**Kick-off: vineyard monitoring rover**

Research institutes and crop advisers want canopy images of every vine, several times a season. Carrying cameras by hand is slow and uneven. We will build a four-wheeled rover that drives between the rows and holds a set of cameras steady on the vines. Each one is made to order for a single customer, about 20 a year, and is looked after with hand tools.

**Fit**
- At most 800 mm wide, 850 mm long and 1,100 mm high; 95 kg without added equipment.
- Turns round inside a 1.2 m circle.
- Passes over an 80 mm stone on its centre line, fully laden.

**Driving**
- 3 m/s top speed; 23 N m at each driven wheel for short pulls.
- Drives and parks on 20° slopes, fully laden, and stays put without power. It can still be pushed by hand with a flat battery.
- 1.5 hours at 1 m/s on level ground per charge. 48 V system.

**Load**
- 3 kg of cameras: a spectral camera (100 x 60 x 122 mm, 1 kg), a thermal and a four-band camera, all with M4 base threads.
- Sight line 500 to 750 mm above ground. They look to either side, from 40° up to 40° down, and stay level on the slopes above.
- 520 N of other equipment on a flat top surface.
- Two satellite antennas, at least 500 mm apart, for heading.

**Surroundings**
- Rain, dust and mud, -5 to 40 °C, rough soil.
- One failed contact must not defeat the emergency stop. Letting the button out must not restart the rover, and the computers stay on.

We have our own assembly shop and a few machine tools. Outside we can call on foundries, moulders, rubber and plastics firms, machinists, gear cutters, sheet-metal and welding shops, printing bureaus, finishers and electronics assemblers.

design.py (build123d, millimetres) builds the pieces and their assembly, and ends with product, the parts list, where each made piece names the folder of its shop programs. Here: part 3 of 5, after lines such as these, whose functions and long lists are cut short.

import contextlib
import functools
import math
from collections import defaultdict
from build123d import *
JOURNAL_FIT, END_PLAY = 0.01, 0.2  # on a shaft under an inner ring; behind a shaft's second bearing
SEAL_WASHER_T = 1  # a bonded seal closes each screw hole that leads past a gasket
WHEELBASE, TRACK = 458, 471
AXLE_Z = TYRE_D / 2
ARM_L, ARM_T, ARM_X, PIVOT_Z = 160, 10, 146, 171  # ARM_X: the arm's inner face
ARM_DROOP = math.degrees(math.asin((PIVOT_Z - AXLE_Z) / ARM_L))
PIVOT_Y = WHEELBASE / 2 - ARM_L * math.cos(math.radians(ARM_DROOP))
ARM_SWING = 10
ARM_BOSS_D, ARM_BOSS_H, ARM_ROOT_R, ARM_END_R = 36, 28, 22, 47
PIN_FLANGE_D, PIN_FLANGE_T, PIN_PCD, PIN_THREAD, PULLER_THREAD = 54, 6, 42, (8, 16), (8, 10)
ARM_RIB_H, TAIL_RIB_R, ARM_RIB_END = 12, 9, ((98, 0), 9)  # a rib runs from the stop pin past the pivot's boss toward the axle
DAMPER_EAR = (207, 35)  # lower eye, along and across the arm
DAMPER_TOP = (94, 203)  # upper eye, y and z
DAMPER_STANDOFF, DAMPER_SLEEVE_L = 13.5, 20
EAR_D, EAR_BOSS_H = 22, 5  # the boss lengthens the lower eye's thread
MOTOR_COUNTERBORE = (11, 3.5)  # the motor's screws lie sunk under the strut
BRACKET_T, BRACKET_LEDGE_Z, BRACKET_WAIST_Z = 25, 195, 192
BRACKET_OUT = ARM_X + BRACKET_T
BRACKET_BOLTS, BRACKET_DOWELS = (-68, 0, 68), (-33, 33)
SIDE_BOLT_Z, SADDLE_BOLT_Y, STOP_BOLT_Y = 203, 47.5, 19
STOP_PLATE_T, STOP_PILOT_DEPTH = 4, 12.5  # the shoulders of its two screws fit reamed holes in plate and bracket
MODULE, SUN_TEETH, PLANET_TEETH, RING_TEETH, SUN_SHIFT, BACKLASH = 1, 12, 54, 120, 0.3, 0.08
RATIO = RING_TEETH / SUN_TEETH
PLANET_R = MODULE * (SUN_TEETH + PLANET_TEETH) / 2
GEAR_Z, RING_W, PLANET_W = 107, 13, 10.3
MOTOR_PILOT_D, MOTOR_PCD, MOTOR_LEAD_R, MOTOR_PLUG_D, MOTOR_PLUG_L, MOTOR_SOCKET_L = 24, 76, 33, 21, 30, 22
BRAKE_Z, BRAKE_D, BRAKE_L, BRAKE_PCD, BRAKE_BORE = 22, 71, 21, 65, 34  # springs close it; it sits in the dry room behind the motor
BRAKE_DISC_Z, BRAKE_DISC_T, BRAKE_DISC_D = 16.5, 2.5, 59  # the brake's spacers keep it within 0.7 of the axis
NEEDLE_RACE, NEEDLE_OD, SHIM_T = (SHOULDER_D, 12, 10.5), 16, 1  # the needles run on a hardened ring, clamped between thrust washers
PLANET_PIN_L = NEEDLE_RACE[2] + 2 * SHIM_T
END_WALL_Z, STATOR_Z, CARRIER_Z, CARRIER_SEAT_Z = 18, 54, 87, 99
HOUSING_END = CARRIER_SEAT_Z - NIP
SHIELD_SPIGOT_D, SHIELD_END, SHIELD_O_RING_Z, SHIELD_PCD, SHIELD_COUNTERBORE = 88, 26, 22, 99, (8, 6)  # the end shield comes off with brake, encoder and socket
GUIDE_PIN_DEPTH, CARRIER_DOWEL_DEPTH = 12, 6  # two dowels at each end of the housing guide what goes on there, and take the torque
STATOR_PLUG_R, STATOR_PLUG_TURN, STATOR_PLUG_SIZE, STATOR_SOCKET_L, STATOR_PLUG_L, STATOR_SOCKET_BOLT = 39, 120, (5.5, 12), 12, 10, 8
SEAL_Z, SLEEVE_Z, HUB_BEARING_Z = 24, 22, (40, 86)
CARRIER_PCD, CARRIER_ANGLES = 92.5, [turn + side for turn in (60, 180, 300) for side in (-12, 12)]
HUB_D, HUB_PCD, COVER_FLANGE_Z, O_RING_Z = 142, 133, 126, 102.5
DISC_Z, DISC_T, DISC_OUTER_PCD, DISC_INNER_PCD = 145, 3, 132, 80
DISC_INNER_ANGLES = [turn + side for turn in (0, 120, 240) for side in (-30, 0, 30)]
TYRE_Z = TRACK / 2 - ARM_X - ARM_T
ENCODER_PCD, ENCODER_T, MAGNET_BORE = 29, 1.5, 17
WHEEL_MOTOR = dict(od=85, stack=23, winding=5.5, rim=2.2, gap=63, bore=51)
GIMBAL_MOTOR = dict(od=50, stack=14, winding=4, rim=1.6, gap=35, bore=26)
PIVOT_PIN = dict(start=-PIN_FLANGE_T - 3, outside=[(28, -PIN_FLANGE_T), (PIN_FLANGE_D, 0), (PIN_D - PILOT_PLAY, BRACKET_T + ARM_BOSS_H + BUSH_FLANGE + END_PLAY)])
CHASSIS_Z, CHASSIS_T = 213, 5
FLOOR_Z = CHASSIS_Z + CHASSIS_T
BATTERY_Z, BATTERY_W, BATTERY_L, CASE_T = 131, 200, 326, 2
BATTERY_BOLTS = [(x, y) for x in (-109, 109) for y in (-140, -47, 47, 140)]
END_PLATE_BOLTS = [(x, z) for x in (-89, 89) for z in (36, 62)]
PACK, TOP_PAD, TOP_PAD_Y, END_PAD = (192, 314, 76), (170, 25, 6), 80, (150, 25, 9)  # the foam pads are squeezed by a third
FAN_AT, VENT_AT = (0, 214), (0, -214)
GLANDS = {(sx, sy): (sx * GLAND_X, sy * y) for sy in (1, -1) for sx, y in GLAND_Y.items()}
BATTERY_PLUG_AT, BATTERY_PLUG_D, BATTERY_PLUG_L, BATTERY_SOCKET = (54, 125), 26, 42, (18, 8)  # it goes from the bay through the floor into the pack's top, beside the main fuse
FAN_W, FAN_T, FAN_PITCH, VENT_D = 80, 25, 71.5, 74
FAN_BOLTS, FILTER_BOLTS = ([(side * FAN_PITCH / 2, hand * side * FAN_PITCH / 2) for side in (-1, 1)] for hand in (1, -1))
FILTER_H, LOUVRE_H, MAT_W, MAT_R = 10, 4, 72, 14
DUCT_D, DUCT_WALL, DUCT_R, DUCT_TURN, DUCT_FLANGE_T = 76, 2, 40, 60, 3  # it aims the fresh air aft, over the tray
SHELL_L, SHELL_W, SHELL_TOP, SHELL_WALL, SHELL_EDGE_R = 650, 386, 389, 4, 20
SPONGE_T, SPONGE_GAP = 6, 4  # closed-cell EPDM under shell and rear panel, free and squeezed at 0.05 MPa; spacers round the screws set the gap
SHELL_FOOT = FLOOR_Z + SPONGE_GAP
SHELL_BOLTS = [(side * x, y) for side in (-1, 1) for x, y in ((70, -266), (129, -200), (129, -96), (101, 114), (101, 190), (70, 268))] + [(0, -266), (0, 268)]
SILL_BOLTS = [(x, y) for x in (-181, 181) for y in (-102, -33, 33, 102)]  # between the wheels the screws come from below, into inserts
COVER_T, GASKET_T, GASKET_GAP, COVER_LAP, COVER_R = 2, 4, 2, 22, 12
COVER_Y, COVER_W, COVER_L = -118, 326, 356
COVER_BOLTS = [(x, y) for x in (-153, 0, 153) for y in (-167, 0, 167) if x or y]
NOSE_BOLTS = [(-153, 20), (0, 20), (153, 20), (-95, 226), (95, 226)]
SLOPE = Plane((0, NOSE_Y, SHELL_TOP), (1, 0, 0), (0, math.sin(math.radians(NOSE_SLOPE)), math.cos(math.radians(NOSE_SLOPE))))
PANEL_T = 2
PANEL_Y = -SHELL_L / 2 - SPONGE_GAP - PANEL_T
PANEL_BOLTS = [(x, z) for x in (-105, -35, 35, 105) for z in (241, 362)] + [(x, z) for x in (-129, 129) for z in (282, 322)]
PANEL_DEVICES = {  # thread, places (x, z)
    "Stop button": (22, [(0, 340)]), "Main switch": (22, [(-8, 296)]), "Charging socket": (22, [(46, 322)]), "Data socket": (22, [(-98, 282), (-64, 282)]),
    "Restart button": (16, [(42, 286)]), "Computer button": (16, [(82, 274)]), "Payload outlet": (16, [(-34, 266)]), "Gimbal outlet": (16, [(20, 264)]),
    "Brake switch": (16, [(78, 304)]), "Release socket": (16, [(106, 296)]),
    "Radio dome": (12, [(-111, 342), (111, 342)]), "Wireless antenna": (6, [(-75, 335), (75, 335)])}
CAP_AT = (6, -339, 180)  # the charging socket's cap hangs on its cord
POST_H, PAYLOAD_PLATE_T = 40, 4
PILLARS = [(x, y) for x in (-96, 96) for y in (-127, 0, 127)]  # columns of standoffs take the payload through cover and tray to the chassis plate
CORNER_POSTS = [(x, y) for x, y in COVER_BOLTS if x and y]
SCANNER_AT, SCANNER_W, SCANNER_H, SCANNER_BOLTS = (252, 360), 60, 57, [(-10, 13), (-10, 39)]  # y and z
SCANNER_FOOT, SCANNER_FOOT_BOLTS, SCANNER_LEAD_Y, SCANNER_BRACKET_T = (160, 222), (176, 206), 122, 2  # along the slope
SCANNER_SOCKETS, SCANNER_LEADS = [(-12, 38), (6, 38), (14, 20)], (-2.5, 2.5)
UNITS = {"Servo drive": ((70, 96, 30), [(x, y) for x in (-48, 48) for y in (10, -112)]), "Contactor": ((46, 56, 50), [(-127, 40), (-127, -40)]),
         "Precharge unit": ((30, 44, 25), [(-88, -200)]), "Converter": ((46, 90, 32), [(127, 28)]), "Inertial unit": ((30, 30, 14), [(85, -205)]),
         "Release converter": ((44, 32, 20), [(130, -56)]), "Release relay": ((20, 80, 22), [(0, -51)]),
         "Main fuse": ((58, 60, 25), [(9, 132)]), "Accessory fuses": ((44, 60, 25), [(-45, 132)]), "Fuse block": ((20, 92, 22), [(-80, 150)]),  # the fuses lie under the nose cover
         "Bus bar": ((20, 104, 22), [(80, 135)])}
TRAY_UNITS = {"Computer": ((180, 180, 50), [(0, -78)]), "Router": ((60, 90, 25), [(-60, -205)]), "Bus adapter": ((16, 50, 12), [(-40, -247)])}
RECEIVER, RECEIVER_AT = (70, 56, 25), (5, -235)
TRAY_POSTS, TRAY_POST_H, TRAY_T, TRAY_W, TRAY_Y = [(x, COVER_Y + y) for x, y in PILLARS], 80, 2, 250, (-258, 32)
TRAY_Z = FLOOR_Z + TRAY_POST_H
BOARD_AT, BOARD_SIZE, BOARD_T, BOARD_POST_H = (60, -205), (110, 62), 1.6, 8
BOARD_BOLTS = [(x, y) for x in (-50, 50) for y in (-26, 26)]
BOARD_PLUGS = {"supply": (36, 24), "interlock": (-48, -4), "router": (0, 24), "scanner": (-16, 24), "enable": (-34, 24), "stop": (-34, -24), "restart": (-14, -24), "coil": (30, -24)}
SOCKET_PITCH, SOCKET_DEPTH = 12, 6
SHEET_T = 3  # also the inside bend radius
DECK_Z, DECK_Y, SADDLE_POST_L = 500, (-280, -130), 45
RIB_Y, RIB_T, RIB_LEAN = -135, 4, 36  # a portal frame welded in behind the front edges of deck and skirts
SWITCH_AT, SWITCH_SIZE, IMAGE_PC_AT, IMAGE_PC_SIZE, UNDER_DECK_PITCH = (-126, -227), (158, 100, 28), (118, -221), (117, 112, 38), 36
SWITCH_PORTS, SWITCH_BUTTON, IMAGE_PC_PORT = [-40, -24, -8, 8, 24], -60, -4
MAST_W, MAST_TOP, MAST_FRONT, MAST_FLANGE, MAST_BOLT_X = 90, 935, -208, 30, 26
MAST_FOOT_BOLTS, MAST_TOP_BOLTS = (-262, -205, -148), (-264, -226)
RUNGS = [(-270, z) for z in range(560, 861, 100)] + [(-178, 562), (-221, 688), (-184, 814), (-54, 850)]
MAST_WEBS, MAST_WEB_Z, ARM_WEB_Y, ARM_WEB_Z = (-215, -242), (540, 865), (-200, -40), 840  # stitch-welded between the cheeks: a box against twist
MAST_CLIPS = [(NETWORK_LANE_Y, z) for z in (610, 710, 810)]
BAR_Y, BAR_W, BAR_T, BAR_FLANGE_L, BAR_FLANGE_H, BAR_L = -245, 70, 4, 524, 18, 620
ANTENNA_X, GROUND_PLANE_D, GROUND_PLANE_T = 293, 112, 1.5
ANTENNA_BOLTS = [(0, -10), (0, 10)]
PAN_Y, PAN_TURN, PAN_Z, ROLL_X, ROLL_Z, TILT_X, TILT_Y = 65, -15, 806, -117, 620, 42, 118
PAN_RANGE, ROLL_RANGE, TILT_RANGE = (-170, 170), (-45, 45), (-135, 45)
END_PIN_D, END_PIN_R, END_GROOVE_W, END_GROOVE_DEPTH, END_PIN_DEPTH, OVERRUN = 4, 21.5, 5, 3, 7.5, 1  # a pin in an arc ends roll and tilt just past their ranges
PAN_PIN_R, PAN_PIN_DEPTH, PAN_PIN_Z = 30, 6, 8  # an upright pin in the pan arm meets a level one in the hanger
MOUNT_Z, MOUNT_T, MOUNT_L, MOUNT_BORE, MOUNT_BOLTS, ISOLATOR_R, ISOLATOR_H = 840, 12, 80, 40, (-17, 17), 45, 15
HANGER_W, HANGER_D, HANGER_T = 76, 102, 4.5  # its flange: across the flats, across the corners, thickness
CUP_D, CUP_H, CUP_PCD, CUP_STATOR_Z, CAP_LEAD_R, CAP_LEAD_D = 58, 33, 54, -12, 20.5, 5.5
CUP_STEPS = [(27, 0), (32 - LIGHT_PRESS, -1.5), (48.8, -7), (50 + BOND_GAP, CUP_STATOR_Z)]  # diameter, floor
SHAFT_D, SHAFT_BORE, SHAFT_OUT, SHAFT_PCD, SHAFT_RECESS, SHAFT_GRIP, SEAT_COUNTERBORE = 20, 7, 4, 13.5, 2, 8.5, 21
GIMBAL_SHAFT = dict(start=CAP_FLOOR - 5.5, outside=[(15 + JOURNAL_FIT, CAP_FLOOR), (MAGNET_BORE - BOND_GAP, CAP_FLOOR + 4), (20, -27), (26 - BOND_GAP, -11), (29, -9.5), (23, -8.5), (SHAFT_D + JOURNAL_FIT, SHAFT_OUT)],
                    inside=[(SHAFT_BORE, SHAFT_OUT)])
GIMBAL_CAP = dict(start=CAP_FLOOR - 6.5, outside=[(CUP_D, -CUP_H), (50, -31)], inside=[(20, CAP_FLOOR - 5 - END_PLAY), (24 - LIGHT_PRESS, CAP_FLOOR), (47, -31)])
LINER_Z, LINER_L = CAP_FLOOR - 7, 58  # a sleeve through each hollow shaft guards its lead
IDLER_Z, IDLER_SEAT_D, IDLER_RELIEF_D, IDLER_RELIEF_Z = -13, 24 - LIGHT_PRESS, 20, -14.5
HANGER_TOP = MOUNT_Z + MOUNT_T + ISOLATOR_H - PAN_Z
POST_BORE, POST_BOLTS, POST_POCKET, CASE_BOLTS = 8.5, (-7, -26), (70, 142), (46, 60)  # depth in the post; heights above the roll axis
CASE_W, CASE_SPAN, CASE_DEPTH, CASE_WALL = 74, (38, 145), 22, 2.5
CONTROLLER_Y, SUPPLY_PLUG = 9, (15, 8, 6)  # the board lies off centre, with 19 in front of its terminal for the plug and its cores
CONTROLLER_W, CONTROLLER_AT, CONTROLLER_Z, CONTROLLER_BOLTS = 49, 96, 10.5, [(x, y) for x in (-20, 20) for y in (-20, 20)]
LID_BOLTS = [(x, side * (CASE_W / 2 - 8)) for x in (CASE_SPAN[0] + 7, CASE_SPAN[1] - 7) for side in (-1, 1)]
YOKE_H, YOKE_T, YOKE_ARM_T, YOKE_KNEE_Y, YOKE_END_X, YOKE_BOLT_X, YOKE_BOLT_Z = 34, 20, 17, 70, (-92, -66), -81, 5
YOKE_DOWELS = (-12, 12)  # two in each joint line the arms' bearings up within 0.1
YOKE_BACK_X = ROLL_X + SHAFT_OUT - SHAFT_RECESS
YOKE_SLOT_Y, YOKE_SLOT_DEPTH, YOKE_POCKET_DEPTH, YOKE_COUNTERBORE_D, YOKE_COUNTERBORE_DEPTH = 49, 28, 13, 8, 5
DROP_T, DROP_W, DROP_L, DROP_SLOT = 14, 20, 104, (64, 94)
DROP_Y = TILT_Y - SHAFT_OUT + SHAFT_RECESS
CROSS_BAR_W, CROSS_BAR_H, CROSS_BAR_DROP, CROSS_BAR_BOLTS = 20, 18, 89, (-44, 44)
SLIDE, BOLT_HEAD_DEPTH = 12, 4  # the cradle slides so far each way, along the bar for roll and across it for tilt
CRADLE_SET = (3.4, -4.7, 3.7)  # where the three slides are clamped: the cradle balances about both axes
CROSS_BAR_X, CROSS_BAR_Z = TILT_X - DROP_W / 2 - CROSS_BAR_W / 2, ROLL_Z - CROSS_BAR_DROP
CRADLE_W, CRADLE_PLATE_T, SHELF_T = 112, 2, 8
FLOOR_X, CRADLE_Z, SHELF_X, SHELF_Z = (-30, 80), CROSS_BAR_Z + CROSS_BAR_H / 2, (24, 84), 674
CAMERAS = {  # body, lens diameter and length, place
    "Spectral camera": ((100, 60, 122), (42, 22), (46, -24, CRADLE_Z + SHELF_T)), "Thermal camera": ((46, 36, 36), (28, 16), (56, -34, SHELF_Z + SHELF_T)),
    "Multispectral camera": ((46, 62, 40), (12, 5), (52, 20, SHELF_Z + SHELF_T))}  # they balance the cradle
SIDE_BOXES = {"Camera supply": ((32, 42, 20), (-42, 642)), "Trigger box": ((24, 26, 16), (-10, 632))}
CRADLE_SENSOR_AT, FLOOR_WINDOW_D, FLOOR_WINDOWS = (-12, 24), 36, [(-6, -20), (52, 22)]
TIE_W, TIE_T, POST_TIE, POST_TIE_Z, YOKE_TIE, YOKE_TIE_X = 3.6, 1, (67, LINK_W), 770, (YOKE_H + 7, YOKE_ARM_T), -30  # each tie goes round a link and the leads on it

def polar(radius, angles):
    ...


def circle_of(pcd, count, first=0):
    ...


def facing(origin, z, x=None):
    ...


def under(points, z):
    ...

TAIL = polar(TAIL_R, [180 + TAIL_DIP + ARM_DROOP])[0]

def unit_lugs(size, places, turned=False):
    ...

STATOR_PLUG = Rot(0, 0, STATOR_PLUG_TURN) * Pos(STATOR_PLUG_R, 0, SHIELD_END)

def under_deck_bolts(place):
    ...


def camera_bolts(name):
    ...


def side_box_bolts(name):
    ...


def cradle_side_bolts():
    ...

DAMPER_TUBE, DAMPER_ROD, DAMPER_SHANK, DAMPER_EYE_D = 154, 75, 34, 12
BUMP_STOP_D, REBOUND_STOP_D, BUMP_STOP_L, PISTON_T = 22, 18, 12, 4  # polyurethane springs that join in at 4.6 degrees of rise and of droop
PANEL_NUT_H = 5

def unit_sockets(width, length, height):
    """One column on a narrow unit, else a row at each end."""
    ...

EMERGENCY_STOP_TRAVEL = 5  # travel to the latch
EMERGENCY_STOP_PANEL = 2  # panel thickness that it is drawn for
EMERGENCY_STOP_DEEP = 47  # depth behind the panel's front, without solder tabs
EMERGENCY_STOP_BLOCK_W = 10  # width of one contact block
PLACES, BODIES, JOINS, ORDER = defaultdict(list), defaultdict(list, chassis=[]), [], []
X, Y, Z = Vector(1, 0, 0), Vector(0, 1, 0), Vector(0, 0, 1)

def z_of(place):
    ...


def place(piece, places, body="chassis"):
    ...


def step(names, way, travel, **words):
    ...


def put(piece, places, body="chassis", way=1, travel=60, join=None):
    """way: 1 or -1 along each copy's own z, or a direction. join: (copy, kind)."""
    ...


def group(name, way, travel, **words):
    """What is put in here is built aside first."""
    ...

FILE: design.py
def on(frame, points, z=0, flip=False):
    return [frame * Location((x, y, z), (180 * flip, 0, 0)) for x, y in points]


def put_bearing(size, where, outer, inner, way, travel=40):
    """outer, inner: (body, the copy that the ring is pressed to, if any)."""
    names = [place(f"Bearing {size} {ring}", where, body)[0] for ring, (body, _) in (("outer", outer), ("inner", inner))]
    step(names, z_of(where) * way, travel)
    JOINS.extend([name, seat, "press"] for name, (_, seat) in zip(names, (outer, inner)) if seat)


def coming(piece):
    """The name that the next copy will have."""
    return f"{piece}-{len(PLACES[piece]) + 1}"


def put_stator(kind, where, body, housing, way):
    names = place(f"{kind} stator", where, body) + place(f"{kind} windings", where, body)
    step(names, z_of(where) * way, 100)
    JOINS.append([names[0], housing, "glue"])
    return names[0]


def put_sealed(piece, d, places, body="chassis"):
    """Screws or posts, each on a bonded seal."""
    put(f"Bonded seal M{d}", places, body)
    put(piece, [where * Pos(0, 0, SEAL_WASHER_T) for where in places], body)


def put_encoder(where, body):
    put("Encoder board", where, body, travel=100)
    put("Cap screw M2x6", on(where, circle_of(ENCODER_PCD, 2, 90), ENCODER_T), body, travel=100)


def copies(piece, shape):
    return [where * shape for where in PLACES[piece]]


JOINTS, LOOPS, COUPLES, STOPS, BENDS, DRIVES, WHEELS, CABLES = [], [], [], [], [], [], [], []

CORNERS = {"front left": (-1, 1), "front right": (1, 1), "rear left": (-1, -1), "rear right": (1, -1)}
GIMBAL = Location((0, PAN_Y, 0), (0, 0, PAN_TURN))
PAN, ROLL = GIMBAL * facing((0, 0, PAN_Z), Z, -X), GIMBAL * facing((ROLL_X, 0, ROLL_Z), X, Z)
TILT, IDLER = (GIMBAL * facing((TILT_X, side * TILT_Y, ROLL_Z), Y * -side, -X) for side in (1, -1))
CRADLE, PAN_SHAFT = GIMBAL * Pos(*CRADLE_SET), GIMBAL * Pos(0, 0, PAN_Z)
PANEL = facing((0, PANEL_Y, 0), -Y, X)


def joint(name, kind, parent, at, axis, **words):
    JOINTS.append({"name": name, "type": kind, "on": parent, "moves": name, "at": list(at), "axis": list(axis), **words})


def arm_frame(sx, sy):
    """x from the pivot to the axle, z outward from the arm's inner face."""
    return facing((sx * ARM_X, sy * PIVOT_Y, PIVOT_Z), X * sx, (0, sy * (WHEELBASE / 2 - PIVOT_Y), AXLE_Z - PIVOT_Z))


def build_suspension(corner, sx, sy):
    arm_body, frame, hand = f"{corner} arm", arm_frame(sx, sy), sx * sy
    out, spot = X * sx, lambda point, z=0: frame * Pos(point[0], hand * point[1], z)
    with group(arm_body, -out, 60):
        arm = put("Arm" if hand > 0 else "Mirrored arm", frame, arm_body)
        put("Pivot bush", on(frame, [(0, 0)], ARM_T) + on(frame, [(0, 0)], -ARM_BOSS_H, True), arm_body, travel=30, join=(arm, "press"))
        stop_pin = put("Stop pin", spot(TAIL, 2 - ARM_RIB_H), arm_body, join=(arm, "press"))
    pin = frame * Location((0, 0, BRACKET_T), (180, 0, 0)) * Rot(0, 0, hand * -ARM_DROOP)
    pin_end = PIVOT_PIN["outside"][-1][1]
    put("Pivot pin", pin, way=-1)
    put("Cap screw M5x16", on(pin, circle_of(PIN_PCD, 4, 45), -PIN_FLANGE_T, True))
    put("Pivot washer", pin * Pos(0, 0, pin_end), travel=20)
    put("Cap screw M8x16", pin * Pos(0, 0, pin_end + 2), travel=30)
    # The strut's spring box holds 24 nested pairs of disc springs DIN 2093 A20 (64 long; 3040 N and 12.3 J at 8.1 mm) between two washers, so that push and pull
    # both squeeze them: 375 N/mm on a 35 mm lever, 21 N/mm at the wheel. At mid travel they carry 380 N in front and 550 N behind. The full payload takes 3.7 degrees
    # at the rear; with 23 N m at the wheel it takes 5.7, and at 3 g 9. The bump stop adds 720 N/mm, so the pin meets its slot only at 3.4 g. The discs are not drawn
    joint(arm_body, "hinge", "chassis", frame.position, X * sy, range=[-ARM_SWING, ARM_SWING], holds_by=[coming("Damper tube"), coming("Damper rod")])
    STOPS.extend({"joint": arm_body, "at": end, "between": [stop_pin, f"Stop plate-{1 + (sx > 0)}"]} for end in (-ARM_SWING, ARM_SWING))
    build_wheel(corner, sx, sy)
    top, ear = Vector(sx * (ARM_X - DAMPER_STANDOFF), sy * DAMPER_TOP[0], DAMPER_TOP[1]), spot(DAMPER_EAR, -DAMPER_STANDOFF).position
    along, tube_body, rod_body = (ear - top).normalized(), f"{corner} damper", f"{corner} damper rod"
    damper = place("Damper tube", facing(top, out, along), tube_body) + place("Damper rod", facing(ear, out, along), rod_body)
    bumper = place("Bump stop", facing(ear - along * DAMPER_SHANK, -along), rod_body) + place("Rebound stop", facing(ear - along * (DAMPER_ROD - PISTON_T), along), rod_body)
    eyes = [("chassis", top, 0, "Damper sleeve", "Hexagon screw M8x35"), (arm_body, ear, EAR_BOSS_H, "Rod sleeve", "Hexagon screw M8x30")]
    step(damper + bumper + [place(sleeve, facing(eye + out * (DAMPER_STANDOFF - boss), -out), body)[0] for body, eye, boss, sleeve, _ in eyes], -out, 40)
    for body, eye, _, _, screw in eyes:
        seat = facing(eye + out * (DAMPER_STANDOFF - DAMPER_SLEEVE_L), -out)
        put("Washer M8", seat, body, travel=20)
        put(screw, seat * Pos(0, 0, 1.6), body, travel=40)
    BENDS.extend([rubber, damper[0]] for rubber in bumper)
    joint(tube_body, "hinge", "chassis", top, X)
    joint(rod_body, "slide", tube_body, ear, along, range=[-7, 7])
    LOOPS.append({"between": [rod_body, arm_body], "at": list(ear), "axis": [1, 0, 0]})


def build_wheel(corner, sx, sy):
    arm, wheel, rotor = (f"{corner} {part}" for part in ("arm", "wheel", "rotor"))
    frame, out = arm_frame(sx, sy) * Pos(ARM_L, 0, ARM_T), X * sx
    up = lambda z: frame * Pos(0, 0, z)
    with group(f"{corner} motor", out, 60):
        housing = put("Motor housing", frame, arm)
        put("Dowel 4x28", on(frame, circle_of(SHIELD_PCD, 2, 90), END_WALL_Z + GUIDE_PIN_DEPTH, True), arm, travel=20, join=(housing, "press"))
        put("Dowel 4x12", on(frame, circle_of(CARRIER_PCD, 2), HOUSING_END - CARRIER_DOWEL_DEPTH), arm, travel=20, join=(housing, "press"))
        put("Seal sleeve", up(SLEEVE_Z), arm, 1, 100, (housing, "press"))
        stator = put_stator("Wheel motor", up(STATOR_Z), arm, housing, 1)
        with group(f"{corner} hub", out, 110):
            hub = put("Wheel hub", frame, wheel)
            for z, way in zip(HUB_BEARING_Z, (-1, 1)):
                put_bearing("61820", up(z), (wheel, hub), (arm, None), way)
                if way < 0:
                    put("Bearing spacer", frame, arm, travel=80)
            put("Hub seal", up(SEAL_Z), wheel, -1, 30, (hub, "press"))
            put("Cover O-ring", up(O_RING_Z), wheel, 1, 20)
        with group(f"{corner} carrier", out, 110):  # lowered on two guide rods in the housing's threads, against the magnets' pull
            carrier, shaft = put("Planet carrier", frame, arm), coming("Rotor shaft")
            put_bearing("6002", up(CARRIER_Z), (arm, carrier), (rotor, shaft), -1)
            with group(rotor, -out, 60):
                put("Rotor shaft", frame, rotor)
                put("Encoder magnet", up(END_WALL_Z + ENCODER_T + 1), rotor, -1, 30, (shaft, "glue"))
                magnets = put("Wheel motor rotor", up(STATOR_Z), rotor, 1, 80, (shaft, "glue"))
        put("Cap screw M4x16", on(frame, polar(CARRIER_PCD / 2, CARRIER_ANGLES), GEAR_Z), arm)
        put("Rotor spring", up(END_WALL_Z), rotor, -1, 20)
        with group(f"{corner} end shield", -out, 60):  # it slides on by hand, with the stator plugged in, 24 V on the brake, and the sun turned until the square enters
            shield = put("End shield", frame, arm)
            put("Shield O-ring", up(SHIELD_O_RING_Z), arm, 1, 20)
            put_bearing("6901", up(END_WALL_Z - 6), (arm, shield), (rotor, None), 1)
            put_encoder(up(END_WALL_Z), arm)
            put("Motor socket", on(frame, [(-MOTOR_LEAD_R, 0)], 0, True), arm, travel=20)
            step(place("Brake", up(BRAKE_Z), arm) + place("Brake disc", up(BRAKE_Z + BRAKE_DISC_Z), rotor), out, 40)
            put("Cap screw M3x30", on(frame, circle_of(BRAKE_PCD, 3), BRAKE_Z + BRAKE_L), arm)
            inner_socket = put("Stator socket", frame * STATOR_PLUG, arm)
            put("Cap screw M2x16", frame * STATOR_PLUG * Pos(0, STATOR_SOCKET_BOLT, STATOR_PLUG_SIZE[1]), arm)
            put("Stator plug", frame * STATOR_PLUG, arm, -Plane(frame * STATOR_PLUG).y_dir, 30, (inner_socket, "press"))  # latched
        put("Cap screw M4x20", on(frame, circle_of(SHIELD_PCD, 6), SHIELD_COUNTERBORE[1], True), arm)
        ring = coming("Ring gear")
        for k, pin in enumerate(frame * Rot(0, 0, turn) * Pos(PLANET_R, 0, GEAR_Z) for turn in (0, 120, 240)):
            body = f"{corner} planet {k + 1}"
            put("Thrust washer", pin, arm, travel=20)
            put("Needle race", pin * Pos(0, 0, SHIM_T), arm, travel=20)
            with group(body, out, 30):
                planet = put("Planet gear", pin * Location((0, 0, (PLANET_PIN_L - PLANET_W) / 2), (0, 0, 180 / PLANET_TEETH)), body)
                put("Needle bearing", pin * Pos(0, 0, PLANET_PIN_L / 2 - 5), body, 1, 20, (planet, "press"))
            put("Thrust washer", pin * Pos(0, 0, PLANET_PIN_L - SHIM_T), arm, travel=20)
            put("Shoulder screw 8x16", pin * Pos(0, 0, PLANET_PIN_L), arm, travel=40)
            joint(body, "hinge", arm, (pin * Pos(0, 0, PLANET_PIN_L / 2)).position, -X)
            COUPLES.append({"follows": body, "drive": wheel, "ratio": RING_TEETH / PLANET_TEETH, "between": [planet, ring]})
            COUPLES.append({"follows": rotor, "drive": body, "ratio": -PLANET_TEETH / SUN_TEETH, "between": [shaft, planet]})
        put("Ring gear", up(GEAR_Z), wheel, travel=30)
        put("Hub cover", frame, wheel)
        put_sealed("Cap screw M4x30", 4, on(frame, circle_of(HUB_PCD, 6, 30), COVER_FLANGE_Z), wheel)
    put("Button screw M6x16", on(frame, circle_of(MOTOR_PCD, 6, 30), MOTOR_COUNTERBORE[1] - ARM_T, True), arm, travel=32)
    put("Motor plug", on(frame, [(-MOTOR_LEAD_R, 0)], -MOTOR_SOCKET_L, True), arm, travel=20)
    with group(f"{corner} tyre", out, 160):  # it comes off with the disc's nine inner screws
        rim, centre = put("Rim", frame, wheel), facing(up(TYRE_Z).position, -X, Z)
        tyre = place("Tyre", centre, wheel)
        step(tyre + place("Tyre insert", centre, wheel), out, 160)
        JOINS.append([tyre[0], rim, "glue"])
    put("Wheel disc", up(DISC_Z), wheel)
    put("Button screw M4x10", on(frame, circle_of(DISC_OUTER_PCD, 6) + polar(DISC_INNER_PCD / 2, DISC_INNER_ANGLES), DISC_Z + DISC_T), wheel)
    joint(wheel, "hinge", arm, up(TYRE_Z).position, -X)
    joint(rotor, "hinge", arm, up(STATOR_Z).position, -X)
    DRIVES.append({"joint": wheel, "by": [stator, magnets], "rated": 1.96 * RATIO * 0.97, "peak": 5.7 * RATIO * 0.97, "speed": 244 * 6, "brake": True})  # at 12 A and 35 A; the brake holds 35 N m, and 31 when worn
    WHEELS.append([wheel, tyre[0]])


def build_chassis():
    put("Chassis plate", Pos(0, 0, CHASSIS_Z))
    for side in (-1, 1):
        frame = facing((side * ARM_X, 0, 0), X * side, Y * side)
        top = [Pos(side * (ARM_X + BRACKET_T / 2), y, 0) for y in BRACKET_DOWELS + BRACKET_BOLTS]
        with group(f"bracket {side:+}", -Z, 40):
            bracket = put("Pivot bracket", frame)
            put("Dowel 6x12", [p * Pos(0, 0, CHASSIS_Z - 8) for p in top[:2]], join=(bracket, "press"))
        put("Cap screw M6x16", [p * Pos(0, 0, FLOOR_Z) for p in top[2:]])
        for corner, (sx, sy) in CORNERS.items():
            if sx == side:
                build_suspension(corner, sx, sy)
        put("Stop plate", frame * Pos(0, 0, BRACKET_T))
        put("Shoulder screw 8x16", on(frame, [(y, SIDE_BOLT_Z) for y in (-STOP_BOLT_Y, STOP_BOLT_Y)], BRACKET_T + STOP_PLATE_T))
    put("Cable gland", under(GLANDS.values(), CHASSIS_Z), travel=30)
    for vent in on(Pos(), [FAN_AT, VENT_AT], CHASSIS_Z - FILTER_H):
        step(place("Air filter", vent) + place("Filter mat", vent * Pos(0, 0, LOUVRE_H)), -Z, 30)
        put("Button screw M4x14", on(vent, FILTER_BOLTS, 0, True), travel=30)
    with group("battery", -Z, 120):
        case, ends = put("Battery case", Pos(0, 0, BATTERY_Z)), [facing((0, end * BATTERY_L / 2, BATTERY_Z), Y * end, X * -end) for end in (-1, 1)]
        put("Clinch nut M4", [p for frame in ends for p in on(frame, END_PLATE_BOLTS, -CASE_T, True)], travel=20, join=(case, "press"))
        pack = put("Battery", Pos(0, 0, BATTERY_Z + CASE_T), travel=100)
        put("Top pad", on(Pos(), [(0, -TOP_PAD_Y), (0, TOP_PAD_Y)], BATTERY_Z + CASE_T + PACK[2]), join=(pack, "glue"))
        put("Plug gasket", Pos(*BATTERY_PLUG_AT, BATTERY_Z + CASE_T + PACK[2]), join=(pack, "glue"))
        for k, frame in enumerate(ends):
            with group(f"end plate {k + 1}", z_of(frame), 60):
                lid = put("Battery end plate", frame)
                put("End pad", on(frame, [(0, PACK[2] - END_PAD[1])], 0, True), join=(lid, "glue"))
            put("Button screw M4x6", on(frame, END_PLATE_BOLTS, CASE_T))
    put("Lock washer M4", under(BATTERY_BOLTS, CHASSIS_Z - CASE_T), travel=110)
    put("Button screw M4x8", under(BATTERY_BOLTS, CHASSIS_Z - CASE_T - 1.8), travel=110)
    put("Battery plug", Pos(*BATTERY_PLUG_AT, BATTERY_Z + CASE_T + PACK[2]), travel=30, join=(pack, "press"))  # latched
    for name, (size, places) in UNITS.items():
        put(name, on(Pos(), places, FLOOR_Z), travel=80)
        put("Button screw M4x6", on(Pos(), unit_lugs(size, places), FLOOR_Z + 2))
    put("Fan", Pos(*FAN_AT, FLOOR_Z))
    put("Air duct", Pos(*FAN_AT, FLOOR_Z + FAN_T))
    put("Cap screw M4x35", on(Pos(*FAN_AT), FAN_BOLTS, FLOOR_Z + FAN_T + DUCT_FLANGE_T))
    put("Tray post", on(Pos(), TRAY_POSTS, FLOOR_Z))


def build_rear_panel():
    with group("rear panel", -Y, 80):  # built and wired on the bench, and fitted from outside
        panel = put("Rear panel", PANEL * Pos(0, 0, -PANEL_T))
        put("Panel gasket", PANEL * Pos(0, 0, -PANEL_T - SPONGE_T), way=-1, join=(panel, "glue"))
        put("Gasket spacer", on(PANEL, PANEL_BOLTS, -PANEL_T, True), travel=20)
        for name, (d, places) in PANEL_DEVICES.items():
            for where in on(PANEL, places):
                moving = {"Stop button": "Stop button head", "Main switch": "Main switch knob"}.get(name)
                names = place(name, where) + (place(moving, where, moving.lower()) if moving else []) + (place("Radio dome cap", where) if name == "Radio dome" else [])
                step(names, -Y, 60)
                nut, under_panel = ("Stop button nut", EMERGENCY_STOP_PANEL) if name == "Stop button" else (f"Panel nut M{d}", -PANEL_NUT_H)
                put(nut, where * Pos(0, 0, under_panel - PANEL_T), way=-1)
                if moving:
                    put(f"{name} contacts", where, way=-1, join=(names[0], "press") if name == "Main switch" else None)  # the block latches on
                    joint(moving.lower(), "slide" if name == "Stop button" else "hinge", "chassis", where.position, Y, range=[0, EMERGENCY_STOP_TRAVEL if name == "Stop button" else 90], holds_by=names)
    put_sealed("Button screw M4x12", 4, on(PANEL, PANEL_BOLTS))


def build_body():
    put("Floor gasket", Pos(0, 0, FLOOR_Z), travel=120, join=("Chassis plate-1", "glue"))
    put("Gasket spacer", on(Pos(), SILL_BOLTS, FLOOR_Z), travel=20)
    put("Shell spacer", on(Pos(), SHELL_BOLTS, FLOOR_Z), travel=20)
    with group("shell", Z, 220):
        shell = put("Shell", Pos())
        roof, nose = Pos(0, COVER_Y, SHELL_TOP), SLOPE.location
        inserts = on(roof, COVER_BOLTS) + on(nose, NOSE_BOLTS) + on(PANEL, PANEL_BOLTS, -PANEL_T - SPONGE_GAP) + under(SILL_BOLTS, SHELL_FOOT)
        put("Insert M4", inserts, travel=30, join=(shell, "press"))  # knurled and melted in
    put("Shell washer", on(Pos(), SHELL_BOLTS, SHELL_FOOT + SHELL_WALL), travel=220)
    put("Button screw M5x14", on(Pos(), SHELL_BOLTS, SHELL_FOOT + SHELL_WALL + 1.2), travel=220)
    put("Button screw M4x14", under(SILL_BOLTS, CHASSIS_Z), travel=100)
    with group("tray", Z, 200):
        deck, tray = Pos(0, 0, TRAY_Z + TRAY_T), put("Electronics tray", Pos(0, 0, TRAY_Z))
        board = deck * Pos(*BOARD_AT)
        put("Clinch nut M4", under([p for size, places in TRAY_UNITS.values() for p in unit_lugs(size, places, True)], TRAY_Z), travel=20, join=(tray, "press"))
        put("Clinch nut M3", on(board, BOARD_BOLTS, -TRAY_T, True), travel=20, join=(tray, "press"))
        for name, (size, places) in TRAY_UNITS.items():
            put(name, [p * Rot(0, 0, 90) for p in on(deck, places)])
            put("Button screw M4x6", on(deck, unit_lugs(size, places, True), 2))
        put("Board post", on(board, BOARD_BOLTS))
        put("Stop board", board * Pos(0, 0, BOARD_POST_H))
        put("Button screw M3x6", on(board, BOARD_BOLTS, BOARD_POST_H + BOARD_T))
    put("Washer M5", on(deck, TRAY_POSTS), travel=200)
    put("Load pillar", on(deck, TRAY_POSTS, 1), travel=200)
    build_rear_panel()
    lid = GASKET_GAP + COVER_T
    put("Nose gasket", nose * Pos(0, 0, (GASKET_GAP - GASKET_T) / 2), join=(shell, "glue"))
    put("Spacer M4", on(nose, NOSE_BOLTS))
    with group("nose cover", z_of(nose), 60):
        cover, foot = put("Nose cover", nose * Pos(0, 0, GASKET_GAP)), [(0, y) for y in SCANNER_FOOT_BOLTS]
        put("Blind nut M4", on(nose, foot, GASKET_GAP, True), travel=20, join=(cover, "press"))
        put("Sealing grommet", nose * Pos(0, SCANNER_LEAD_Y, GASKET_GAP), travel=20, join=(cover, "snap"))
        put("Scanner bracket", nose * Pos(0, 0, lid))
        put("Button screw M4x8", on(nose, foot, lid + SCANNER_BRACKET_T))
        scanner = Pos(0, *SCANNER_AT)
        put("Laser scanner", scanner, travel=80)
        put("Button screw M3x8", [scanner * facing((side * (SCANNER_W / 2 + SCANNER_BRACKET_T), y, z), X * side) for y, z in SCANNER_BOLTS for side in (-1, 1)])
    put_sealed("Button screw M4x10", 4, on(nose, NOSE_BOLTS, lid))
    put("Rear gasket", roof * Pos(0, 0, (GASKET_GAP - GASKET_T) / 2), join=(shell, "glue"))
    put("Spacer M4", on(roof, COVER_BOLTS))
    put("Rear cover", roof * Pos(0, 0, GASKET_GAP))
    put_sealed("Button screw M4x10", 4, on(roof, [p for p in COVER_BOLTS if p not in CORNER_POSTS], lid))
    put_sealed("Payload post", 4, on(roof, CORNER_POSTS, lid))
    put_sealed("Load post", 5, on(roof, PILLARS, lid))
    with group("payload plate", Z, 60):
        seat, lugs = lid + SEAL_WASHER_T + POST_H, unit_lugs(RECEIVER, [RECEIVER_AT])
        top = seat + PAYLOAD_PLATE_T
        put("Payload plate", roof * Pos(0, 0, seat))
        put("Satellite receiver", Pos(*RECEIVER_AT, SHELL_TOP + top))
        put("Button screw M4x12", on(Pos(), lugs, SHELL_TOP + top + 2))
        put("Lock nut M4", under(lugs, SHELL_TOP + seat), travel=20)
    put("Button screw M5x12", on(roof, PILLARS, top))
    put("Button screw M4x12", on(roof, CORNER_POSTS, top))
    put("Socket cap", facing(CAP_AT, (0.5, -0.2, -0.85)), "socket cap", -Y)
    joint("socket cap", "ball", "chassis", CAP_AT, Z, range=[-10, 10], slack=True)  # it swings on its cord


def build_mast():
    t, deck = SHEET_T, Pos(0, 0, DECK_Z)
    posts = [facing((side * BRACKET_OUT, end * SADDLE_BOLT_Y, SIDE_BOLT_Z), X * side) for side in (-1, 1) for end in (-1, 1)]
    put("Saddle post", posts)
    with group("saddle", Z, 400):
        saddle = put("Saddle", Pos(0, 0, DECK_Z - t))
        put("Saddle rib", Location((0, RIB_Y, DECK_Z - t), (90 + RIB_LEAN, 0, 0)), way=Y, join=(saddle, "weld"))
        for name, at, size, ports in (("Network switch", SWITCH_AT, SWITCH_SIZE, SWITCH_PORTS), ("Image computer", IMAGE_PC_AT, IMAGE_PC_SIZE, [IMAGE_PC_PORT])):
            unit = put(name, Pos(*at, DECK_Z - t), way=-Y, travel=200)
            put("Button screw M3x8", on(deck, under_deck_bolts(at)))
            put("Network plug", [facing((at[0] + x, at[1] - size[1] / 2, DECK_Z - t - 16), -Y, X) for x in ports], join=(unit, "press"))  # latched
        with group("mast", Z, 60):
            cheeks = {-1: put("Left cheek", facing((-MAST_W / 2, 0, 0), X, Y))}
            webs = put("Mast web", [facing((0, y, sum(MAST_WEB_Z) / 2), Y, X) for y in MAST_WEBS], way=X) + [put("Arm web", Pos(0, sum(ARM_WEB_Y) / 2, ARM_WEB_Z), way=X)]
            cheeks[1] = put("Right cheek", facing((MAST_W / 2, 0, 0), -X, -Y), way=X)
            JOINS.extend([web, cheek, "weld"] for web in webs for cheek in cheeks.values())
            for side, cheek in cheeks.items():
                put("Clinch nut M6", on(deck, [(side * MAST_BOLT_X, y) for y in MAST_FOOT_BOLTS], t), travel=20, join=(cheek, "press"))
                put("Clinch nut M5", under([(side * MAST_BOLT_X, y) for y in MAST_TOP_BOLTS], MAST_TOP - t), travel=20, join=(cheek, "press"))
            put("Cable clip", [facing((t - MAST_W / 2, y, z), X, Y) for y, z in MAST_CLIPS], way=-Y, join=(cheeks[-1], "glue"))
            for y, z in RUNGS:
                rung = place("Mast rung", facing((t - MAST_W / 2, y, z), X))
                in_box = [[0, 0, MAST_WEB_Z[1] + 20 - z]] * (MAST_WEBS[1] < y < MAST_WEBS[0])
                step(rung, None, None, path=in_box + [[0, -60 if y < MAST_WEBS[1] else 330, 0]])
            put("Gimbal mount", Location((0, PAN_Y, MOUNT_Z), (0, 0, 90)), way=Y, travel=100)
            put("Cap screw M5x12", [facing((side * MAST_W / 2, y, z), X * side) for side in cheeks for y, z in RUNGS + [(PAN_Y + y, MOUNT_Z + MOUNT_T / 2) for y in MOUNT_BOLTS]])
            put("Antenna bar", Pos(0, BAR_Y, MAST_TOP))
            put("Button screw M5x10", on(Pos(), [(side * MAST_BOLT_X, y) for side in (-1, 1) for y in MAST_TOP_BOLTS], MAST_TOP + BAR_T))
            for side in (-1, 1):
                centre = Pos(side * ANTENNA_X, BAR_Y, MAST_TOP + BAR_T)
                put("Ground plane", centre)
                put("Satellite antenna", centre * Pos(0, 0, GROUND_PLANE_T))
                put("Button screw M3x10", on(centre, ANTENNA_BOLTS, -BAR_T, True))
        put("Button screw M6x12", under([(side * MAST_BOLT_X, y) for side in (-1, 1) for y in MAST_FOOT_BOLTS], DECK_Z - t))
    put("Cap screw M8x12", [post * Pos(0, 0, SADDLE_POST_L + t) for post in posts])
    put("Isolator", on(Pos(0, PAN_Y), circle_of(2 * ISOLATOR_R, 4, 45), MOUNT_Z + MOUNT_T))
    put("Gimbal hanger", Pos(0, PAN_Y, PAN_Z), travel=100)
    put("Button screw M4x8", on(Pos(0, PAN_Y), circle_of(2 * ISOLATOR_R, 4, 45), PAN_Z + HANGER_TOP + HANGER_T))
    put("Pan stop pin", PAN_SHAFT * facing((5, 0, PAN_PIN_Z), X), join=("Gimbal hanger-1", "press"))
    socket = PANEL * Pos(*PANEL_DEVICES["Data socket"][1][1], 12)
    put("Network plug", socket, join=("Data socket-2", "press"))  # latched


def build_gimbal_motor(axis, link, frame, link_body, shaft_body, shaft_frame, cap_turn=0, **words):
    """The link holds stator and cap; the shaft belongs to the neighbouring link."""
    up, back = lambda z: frame * Pos(0, 0, z), -z_of(frame)
    cup, shaft, cap = put(link, frame, link_body), coming("Gimbal shaft"), coming("Gimbal cap")
    put_bearing("6804", up(CUP_STEPS[1][1] - 7), (link_body, cup), (shaft_body, shaft), -1)
    stack = up(CUP_STATOR_Z - GIMBAL_MOTOR["stack"])
    stator = put_stator("Gimbal motor", stack, link_body, cup, -1)
    with group(f"{axis} shaft", back, 60):
        put("Gimbal shaft", shaft_frame, shaft_body)
        rotor = put("Gimbal motor rotor", stack, shaft_body, -1, 40, (shaft, "glue"))
        put("Encoder magnet", up(GIMBAL_SHAFT["outside"][1][1] - ENCODER_T), shaft_body, -1, 30, (shaft, "glue"))
    with group(f"{axis} cap", back, 40):
        put("Gimbal cap", frame * Rot(0, 0, cap_turn), link_body)
        put("Lead grommet", frame * Rot(0, 0, cap_turn) * Pos(CAP_LEAD_R, 0, GIMBAL_CAP["start"]), link_body, -1, 20, (cap, "press"))
        put_bearing("6802", up(GIMBAL_CAP["inside"][0][1] + END_PLAY), (link_body, cap), (shaft_body, shaft), 1)
        put_encoder(up(GIMBAL_CAP["inside"][1][1]), link_body)
    put("Cap screw M2x16", on(frame, circle_of(CUP_PCD, 4, 45), GIMBAL_CAP["start"], True), link_body, travel=30)
    DRIVES.append({"joint": axis, "by": [stator, rotor], "rated": 0.42, "peak": 1.2, **words})


def shaft_screws(frame, body, shaft=None, travel=40):
    """shaft: the hollow one, if a lead runs through it."""
    put("Cap screw M3x16", on(frame, circle_of(SHAFT_PCD, 4, 45), SHAFT_OUT + SHAFT_GRIP), body, travel=travel)
    if shaft:
        put("Shaft liner", frame * Pos(0, 0, LINER_Z), body, travel=travel + LINER_L, join=(shaft, "glue"))


def put_camera(name, plate):
    put(name, CRADLE * Pos(*CAMERAS[name][2]), "tilt")
    put("Button screw M4x14", on(plate, camera_bolts(name), 0, True), "tilt")


def build_cradle():
    sight, across = (Plane(GIMBAL).x_dir, Plane(GIMBAL).y_dir)
    floor, shelf = (CRADLE * Pos(0, 0, z) for z in (CRADLE_Z, SHELF_Z))
    clamps = [(CROSS_BAR_X - CRADLE_SET[0], y) for y in CROSS_BAR_BOLTS]
    with group("cradle", None, None, path=[[0, 0, 30], list(sight * 220)]):
        put("Camera plate", floor, "tilt")
        put("Hexagon screw M5x30", on(floor, clamps, SHELF_T - BOLT_HEAD_DEPTH), "tilt")
        put_camera("Spectral camera", floor)
        for side in (-1, 1):
            plate = CRADLE * facing((0, side * CRADLE_W / 2 + CRADLE_PLATE_T * (side > 0), 0), -Y, X)
            with group(f"cradle side {side:+}", across * side, 60):
                put("Cradle side", plate, "tilt")
                for name, (_, at) in SIDE_BOXES.items() if side < 0 else ():
                    put(name, plate * Pos(*at, CRADLE_PLATE_T), "tilt")
                    put("Button screw M3x8", on(plate, side_box_bolts(name), 0, True), "tilt")
            if side < 0:
                with group("shelf", across, 140):
                    put("Camera shelf", shelf, "tilt")
                    put_camera("Thermal camera", shelf)
                    put_camera("Multispectral camera", shelf)
            put("Button screw M3x8", on(plate, cradle_side_bolts(), CRADLE_PLATE_T * (side < 0), side > 0), "tilt")
    put("Clamp nut", on(floor, clamps, -CROSS_BAR_H, True), "tilt")
    put("Cradle sensor", on(floor, [CRADLE_SENSOR_AT], 0, True), "tilt")
    put("Button screw M4x8", on(floor, unit_lugs((20, 20), [CRADLE_SENSOR_AT]), -2, True), "tilt")

def build_gimbal():
    sight, across = (Plane(GIMBAL).x_dir, Plane(GIMBAL).y_dir)
    with group("gimbal", None, None, path=[[0, 0, -12], [0, 400, 0]]):
        with group("post", -Z, 60):
            build_gimbal_motor("camera roll", "Gimbal post", ROLL, "pan", "camera roll", ROLL, cap_turn=180, speed=100)
            back = ROLL * Location((0, 0, -CUP_H), (180, 0, 0))
            put("Controller case", back, "pan")
            put("Button screw M3x8", on(back, [(x, 0) for x in CASE_BOLTS], CASE_WALL), "pan")
            board = back * Pos(CONTROLLER_AT, CONTROLLER_Y, CONTROLLER_Z)
            controller = put("Gimbal controller", board, "pan")
            put("Tapping screw", on(board, CONTROLLER_BOLTS, BOARD_T), "pan")
            plug = place("Supply plug", board * Pos(0, -CONTROLLER_W / 2, BOARD_T), "pan")
            step(plug, None, None, path=[list(across * -6), list(sight * -30)])
            JOINS.append([*plug, controller, "press"])  # latched
            put("Controller lid", back * Pos(0, 0, CASE_DEPTH - CASE_WALL), "pan")
            put("Tapping screw", on(back, LID_BOLTS, CASE_DEPTH), "pan")
        with group("pan arm", Z, 60):
            build_gimbal_motor("pan", "Pan arm", PAN, "pan", "chassis", PAN_SHAFT, speed=200)
            put("Dowel 4x16", PAN * Pos(PAN_PIN_R, 0, -PAN_PIN_DEPTH), "pan", join=("Pan arm-1", "press"))
        for name, depth in zip(("Cap screw M5x35", "Balance knob"), POST_BOLTS):  # the front one carries the payload's overhang
            put("Washer M5", PAN * Pos(-ROLL_X - depth, 0), "pan")
            put(name, PAN * Pos(-ROLL_X - depth, 0, 1), "pan")
        with group("yoke bar", sight, 200):
            bar = put("Yoke bar", GIMBAL * Pos(0, 0, ROLL_Z), "camera roll")
            put("Dowel 4x12", GIMBAL * facing((YOKE_BACK_X + END_PIN_DEPTH, -END_PIN_R, ROLL_Z), -X), "camera roll", join=(bar, "press"))
        shaft_screws(ROLL, "camera roll", "Gimbal shaft-1")
        for side, frame in ((1, TILT), (-1, IDLER)):
            with group("tilt arm" if side > 0 else "idler arm", across * side, 60):
                if side > 0:
                    arm = coming("Tilt arm")
                    build_gimbal_motor("tilt", "Tilt arm", frame, "camera roll", "tilt", frame, speed=100)
                else:
                    arm = put("Idler arm", frame, "camera roll")
                    put_bearing("6802", frame * Pos(0, 0, IDLER_Z), ("camera roll", arm), ("tilt", "Idler pin-1"), 1)
                    put("Idler pin", frame, "tilt")
                put("Dowel 4x12", on(frame, [(TILT_X - YOKE_BOLT_X, y) for y in YOKE_DOWELS], -6), "camera roll", join=(arm, "press"))
                drop = GIMBAL * facing((TILT_X, side * DROP_Y, ROLL_Z), Y * side, -Z)
                with group("drop arm", -across, 60) if side > 0 else contextlib.nullcontext():
                    hanging = put("Drop arm", drop, "tilt", -1)
                    if side > 0:
                        put("Dowel 4x12", drop * Pos(END_PIN_R, 0, -END_PIN_DEPTH), "tilt", join=(hanging, "press"))
                shaft_screws(frame, "tilt", side > 0 and "Gimbal shaft-3")
            put("Cap screw M4x20", on(frame, [(TILT_X - YOKE_BOLT_X, y) for y in (-YOKE_BOLT_Z, YOKE_BOLT_Z)], YOKE_COUNTERBORE_DEPTH - YOKE_ARM_T, True), "camera roll")
        put("Cross bar", GIMBAL * Pos(CROSS_BAR_X, 0, CROSS_BAR_Z + CRADLE_SET[2]), "tilt", -Z)
        put("Balance knob", [GIMBAL * facing((TILT_X + DROP_W / 2, side * (DROP_Y - DROP_T / 2), CROSS_BAR_Z + CRADLE_SET[2]), X) for side in (-1, 1)], "tilt")
        build_cradle()
    shaft_screws(PAN_SHAFT, "chassis", "Gimbal shaft-2", 100)
    ties = [("Post tie", facing((ROLL_X, 0, POST_TIE_Z), Z, -X), "pan", "Gimbal post-1")]
    ties += [("Yoke tie", facing((YOKE_TIE_X, side * (TILT_Y + YOKE_ARM_T / 2), ROLL_Z - YOKE_H / 2), X, Z), "camera roll", arm) for side, arm in ((1, "Tilt arm-1"), (-1, "Idler arm-1"))]
    for name, where, body, link in ties:
        tie = place(name, GIMBAL * where, body)
        step(tie, None, None, in_place="tied")
        JOINS.append([*tie, link, "tie"])
    joint("pan", "hinge", "chassis", PAN.position, Z, range=list(PAN_RANGE))
    joint("camera roll", "hinge", "pan", ROLL.position, sight, range=list(ROLL_RANGE))
    joint("tilt", "hinge", "camera roll", TILT.position, -across, range=list(TILT_RANGE))


# ---- Wiring
BLACK, RED, WHITE, GREY = "black rubber", "red plastic", "white plastic", "grey plastic"
UNDER_TRAY, OVER_TRAY = TRAY_Z - 8, SHELL_TOP - 14  # heights at which the leads cross
# The network leads lie in a loose coil of 1.5 turns between mast and pan arm. Over the pan range its inner lead winds from radius 32 down to 24, and opens to 47.
COIL_R, COIL_Z, COIL_START, COIL_STEP, COIL_STEPS = 32, (830, 820), 15, 45, 12


def cable(d, finish, *way, bend=4):
    """way: the corners, each run of them after the name of its body. bend: the corners' radius in diameters, where there is room."""
    body, bodies, corners = "chassis", [], []
    for item in way:
        if isinstance(item, str):
            body = item
        else:
            bodies, corners = bodies + [body], corners + [Vector(item)]
    legs = [b - a for a, b in zip(corners, corners[1:])]
    turns = [0] + [max(math.tan(math.radians(a.get_angle(b)) / 2), 0.1) for a, b in zip(legs, legs[1:])] + [0]
    points = [(bodies[0], corners[0], legs[0])]
    for k in range(1, len(legs)):
        reach = turns[k] * min(bend * d, legs[k - 1].length / (turns[k - 1] + turns[k]), legs[k].length / (turns[k] + turns[k + 1]))
        points += [(bodies[k - 1], corners[k] - legs[k - 1].normalized() * reach, legs[k - 1]), (bodies[k], corners[k] + legs[k].normalized() * reach, legs[k])]
    points.append((bodies[-1], corners[-1], legs[-1]))
    points = [p for p, before in zip(points, [None] + points) if not before or (p[1] - before[1]).length > 0.5]
    CABLES.append({"d": d, "finish": finish, "through": [[body, list(at), list(along.normalized())] for body, at, along in points]})


def socket(name, number, copy=0):
    size = RECEIVER if name == "Satellite receiver" else {**UNITS, **TRAY_UNITS}[name][0]
    return (PLACES[name][copy] * Pos(*unit_sockets(*size)[number], size[2] - SOCKET_DEPTH)).position


def board_plug(name):
    return (PLACES["Stop board"][0] * Pos(*BOARD_PLUGS[name], BOARD_T)).position


def level(point, z):
    return (point.X, point.Y, z)


def points_in(frame):
    return lambda *point: (frame * Pos(*point)).position


def jumper(d, finish, a, b, z=UNDER_TRAY):
    cable(d, finish, a, level(a, z), level(b, z), b)


def behind_panel(name, depth, copy=0):
    return (PLACES[name][copy] * Pos(0, 0, -depth)).position


def to_panel(d, finish, start, name, depth, copy=0):
    """From a socket on the tray, over to the back of a part in the rear panel."""
    end, lane = behind_panel(name, depth, copy), TRAY_Y[0] - d
    past_pillar = [(end.X / 2, lane, OVER_TRAY)] * (abs(end.X) > 90)
    cable(d, finish, start, level(start, OVER_TRAY), *past_pillar, (end.X, lane, OVER_TRAY), (end.X, lane, end.Z), end)


def round_the_tray(d, finish, low, high, x):
    """From a socket on the floor, round the tray's side, to one on it."""
    cable(d, finish, low, level(low, UNDER_TRAY), (x, -50, UNDER_TRAY), (x, -50, OVER_TRAY), level(high, OVER_TRAY), high)


def under_the_tray(d, finish, start, name, depth, x, z):
    """From a socket on the floor to the back of a part in the rear panel."""
    end = behind_panel(name, depth) + X * x
    cable(d, finish, start, level(start, z), (end.X, min(start.Y - 50, -120), z), (end.X, -270 if end.Z > z else -240, z), (end.X, -270, end.Z), end)


def lay_power_cables():
    plug = (PLACES["Battery plug"][0] * Pos(0, 0, BATTERY_PLUG_L)).position
    for side, finish, end in ((-1, RED, socket("Main fuse", 2)), (1, BLACK, socket("Bus bar", 0))):
        jumper(6, finish, plug + X * side * 3.5, end, plug.Z + 24)
    terminal = behind_panel("Main switch", 34) - Z * 19
    for start, x in ((socket("Main fuse", 3), 7), (socket("Contactor", 3), -7)):
        cable(6, RED, start, level(start, UNDER_TRAY), (terminal.X + x, 20, UNDER_TRAY), (2 * x - 14, -170, UNDER_TRAY), (2 * x - 14, -240, 254), level(terminal + X * x, 254), terminal + X * x)
    for d, finish, a, b, z in ((6, RED, ("Contactor", 0), ("Contactor", 0, 1), UNDER_TRAY), (6, RED, ("Contactor", 3, 1), ("Fuse block", 0), 286),
                               (6, RED, ("Contactor", 1), ("Main fuse", 0), 282), (3, RED, ("Main fuse", 4), ("Precharge unit", 3), 278), (3, RED, ("Precharge unit", 1), ("Fuse block", 6), 281),
                               (3, BLACK, ("Contactor", 2), ("Contactor", 5, 1), 282), (3, BLACK, ("Contactor", 1, 1), ("Precharge unit", 0), 293),
                               (6, RED, ("Contactor", 4), ("Main fuse", 1), 284), (4, RED, ("Main fuse", 5), ("Converter", 3), 280),
                               (4, BLACK, ("Bus bar", 6), ("Converter", 4), 274), (5, BLACK, ("Converter", 5), ("Accessory fuses", 0), 268),
                               (3, RED, ("Main fuse", 6), ("Release converter", 5), 286), (3, BLACK, ("Converter", 1), ("Release converter", 4), 264),
                               (3, BLACK, ("Release converter", 3), ("Release relay", 3), 260)):
        jumper(d, finish, socket(*a), socket(*b), z)
    under_the_tray(4, BLACK, socket("Release converter", 0), "Release socket", 16, 0, 270)
    under_the_tray(3, BLACK, socket("Release relay", 2), "Brake switch", 28, -3, 270)
    for name, depth, plus, minus in (("Charging socket", 22, ("Main fuse", 7), 7), ("Gimbal outlet", 16, ("Fuse block", 5), 5)):
        under_the_tray(3, RED, socket(*plus), name, depth, -3, 282)
        under_the_tray(3, BLACK, socket("Bus bar", minus), name, depth, 3, 282)
    for copy, (x, y) in enumerate(UNITS["Servo drive"][1]):
        inner, outer, corner = 5 * (y < 0), 5 * (y > 0), f"{'front' if y > 0 else 'rear'} {'left' if x > 0 else 'right'}"
        for bar, (name, finish) in enumerate((("Fuse block", RED), ("Bus bar", BLACK))):
            jumper(4, finish, socket(name, 1 + copy), socket("Servo drive", inner + 1 + bar, copy), 272 + 6 * bar)
        jumper(3, BLACK, socket("Servo drive", outer + 4, copy), socket("Release relay", (4, 0, 5, 1)[copy]), 258)  # the brake's cores loop through the relay
        sx, sy = CORNERS[corner]
        start, gland, lead = socket("Servo drive", outer + 2, copy), Vector(GLANDS[-sx, sy]), arm_frame(sx, sy) * Pos(ARM_L - MOTOR_LEAD_R, 0, ARM_T)
        spot, arm = lambda x, z: (lead * Pos(x, 0, z)).position, f"{corner} arm"
        plug_z = -MOTOR_SOCKET_L - MOTOR_PLUG_L
        cable(8, BLACK, start, level(start, 280), level(gland, 280), level(gland, CHASSIS_Z - 20), arm, level(gland, lead.position.Z - (18 if sx > 0 else 12)), spot(0, plug_z - 20), spot(0, plug_z), bend=7.5)
        # From the motor's socket: phases and Hall cores to the stator's socket, the encoder's cores, and the brake's.
        # The stator's lead lies round the brake, long enough to unplug with the end shield 80 mm off.
        rim, inward, motor = MOTOR_LEAD_R - BRAKE_D / 2 - 2.5, MOTOR_LEAD_R - 17.5, lead * Pos(MOTOR_LEAD_R, 0)
        inner_plug, middle = points_in(motor * STATOR_PLUG * Pos(0, 0, STATOR_PLUG_SIZE[1] / 2)), SHIELD_END + STATOR_PLUG_SIZE[1] / 2
        slack = polar(STATOR_PLUG_R + 1, range(STATOR_PLUG_TURN - 30, -91, -30))
        cable(3, BLACK, arm, spot(rim, 8), spot(rim, middle), points_in(motor)(*polar(STATOR_PLUG_R + 2, [STATOR_PLUG_TURN + 30])[0], middle), inner_plug(0, STATOR_SOCKET_L))
        cable(3, BLACK, arm, inner_plug(0, -STATOR_PLUG_L), *[points_in(motor)(*p, middle) for p in slack],
              *[points_in(motor)(*polar(STATOR_PLUG_R - 1, [-110])[0], z) for z in (middle, STATOR_Z - WHEEL_MOTOR["winding"])])
        cable(2, GREY, arm, spot(2, 8), spot(2, END_WALL_Z + 2.5), spot(inward, END_WALL_Z + 1.2))
        cable(2, RED, arm, spot(-1, 8), spot(-1, BRAKE_Z))


def lay_signal_cables():
    for a, b in (((9, 1), (0, 0)), ((4, 0), (0, 2)), ((4, 2), (9, 3))):  # CAN bus from drive to drive
        jumper(4, GREY, socket("Servo drive", *a), socket("Servo drive", *b), 266)
    round_the_tray(4, GREY, socket("Servo drive", 5, 1), socket("Bus adapter", 2), -134)
    under_the_tray(4, GREY, socket("Servo drive", 0, 3), "Gimbal outlet", 16, 0, 276)
    round_the_tray(4, GREY, socket("Inertial unit", 3), socket("Computer", 4), 147)
    round_the_tray(3, GREY, socket("Servo drive", 8, 1), board_plug("enable"), -140)
    round_the_tray(4, BLACK, socket("Contactor", 5), board_plug("coil"), -146)
    round_the_tray(5, BLACK, socket("Accessory fuses", 5), socket("Computer", 5), 134)
    round_the_tray(4, BLACK, socket("Accessory fuses", 1), board_plug("supply"), 153)
    under_the_tray(5, BLACK, socket("Accessory fuses", 2), "Payload outlet", 16, 0, 278)
    jumper(4, BLACK, socket("Accessory fuses", 4), socket("Servo drive", 8, 2), 262)
    for a, b in (((6, 2), (8, 0)), ((6, 0), (1, 1)), ((3, 1), (1, 3))):  # the logic supply, from drive to drive
        jumper(4, BLACK, socket("Servo drive", *a), socket("Servo drive", *b), 262)
    fan, plug = Vector(FAN_AT[0] - FAN_W / 2, FAN_AT[1] - 24, FLOOR_Z + 12), socket("Accessory fuses", 3)
    cable(3, BLACK, fan, fan - X * 17, level(fan - X * 17, 262), level(plug, 262), plug)
    to_panel(3, BLACK, board_plug("interlock"), "Brake switch", 28)
    for a, b in ((board_plug("router"), socket("Router", 3)), (socket("Computer", 6), socket("Router", 7)), (socket("Computer", 0), socket("Bus adapter", 0))):
        jumper(4, GREY, a, b, OVER_TRAY)
    terminals = [behind_panel("Stop button", EMERGENCY_STOP_DEEP - 8) + X * side * EMERGENCY_STOP_BLOCK_W / 2 for side in (-1, 1)]
    for side, terminal in zip((-1, 1), terminals):  # a pair to each of its two contacts
        out, back, low = board_plug("stop") + X * 1.25 * side, board_plug("stop") + X * 3.75 * side, terminal.Z - 22
        jumper(2, BLACK, out, terminal + Z * 13, OVER_TRAY)
        cable(2, BLACK, back, level(back, 345), (terminal.X, TRAY_Y[0], 345), (terminal.X, TRAY_Y[0], low), level(terminal, low), terminal - Z * 13)
    to_panel(3, BLACK, board_plug("restart"), "Restart button", 28)
    to_panel(3, BLACK, socket("Computer", 1), "Computer button", 28)
    for copy in (0, 1):
        to_panel(4, GREY, socket("Computer", 7 + copy), "Data socket", 24, copy)
        to_panel(2, BLACK, socket("Router", 4 - 4 * copy), "Radio dome", 14, copy)
        to_panel(2, BLACK, socket("Router", 5 - 4 * copy), "Wireless antenna", 10, copy)
    way_out = lambda x, z: (SLOPE.location * Pos(x, SCANNER_LEAD_Y, z)).position
    for start, x, (u, v) in zip((socket("Computer", 10), board_plug("scanner")), SCANNER_LEADS, SCANNER_SOCKETS):
        end = Vector(u, SCANNER_AT[0] - SCANNER_W / 2 - 8, SCANNER_AT[1] + v)
        cable(4, BLACK, start, level(start, OVER_TRAY), (x, 40, OVER_TRAY), way_out(x, -30) - Y * 40, way_out(x, -25), way_out(x, 18), (u, way_out(x, 18).Y, end.Z), end)
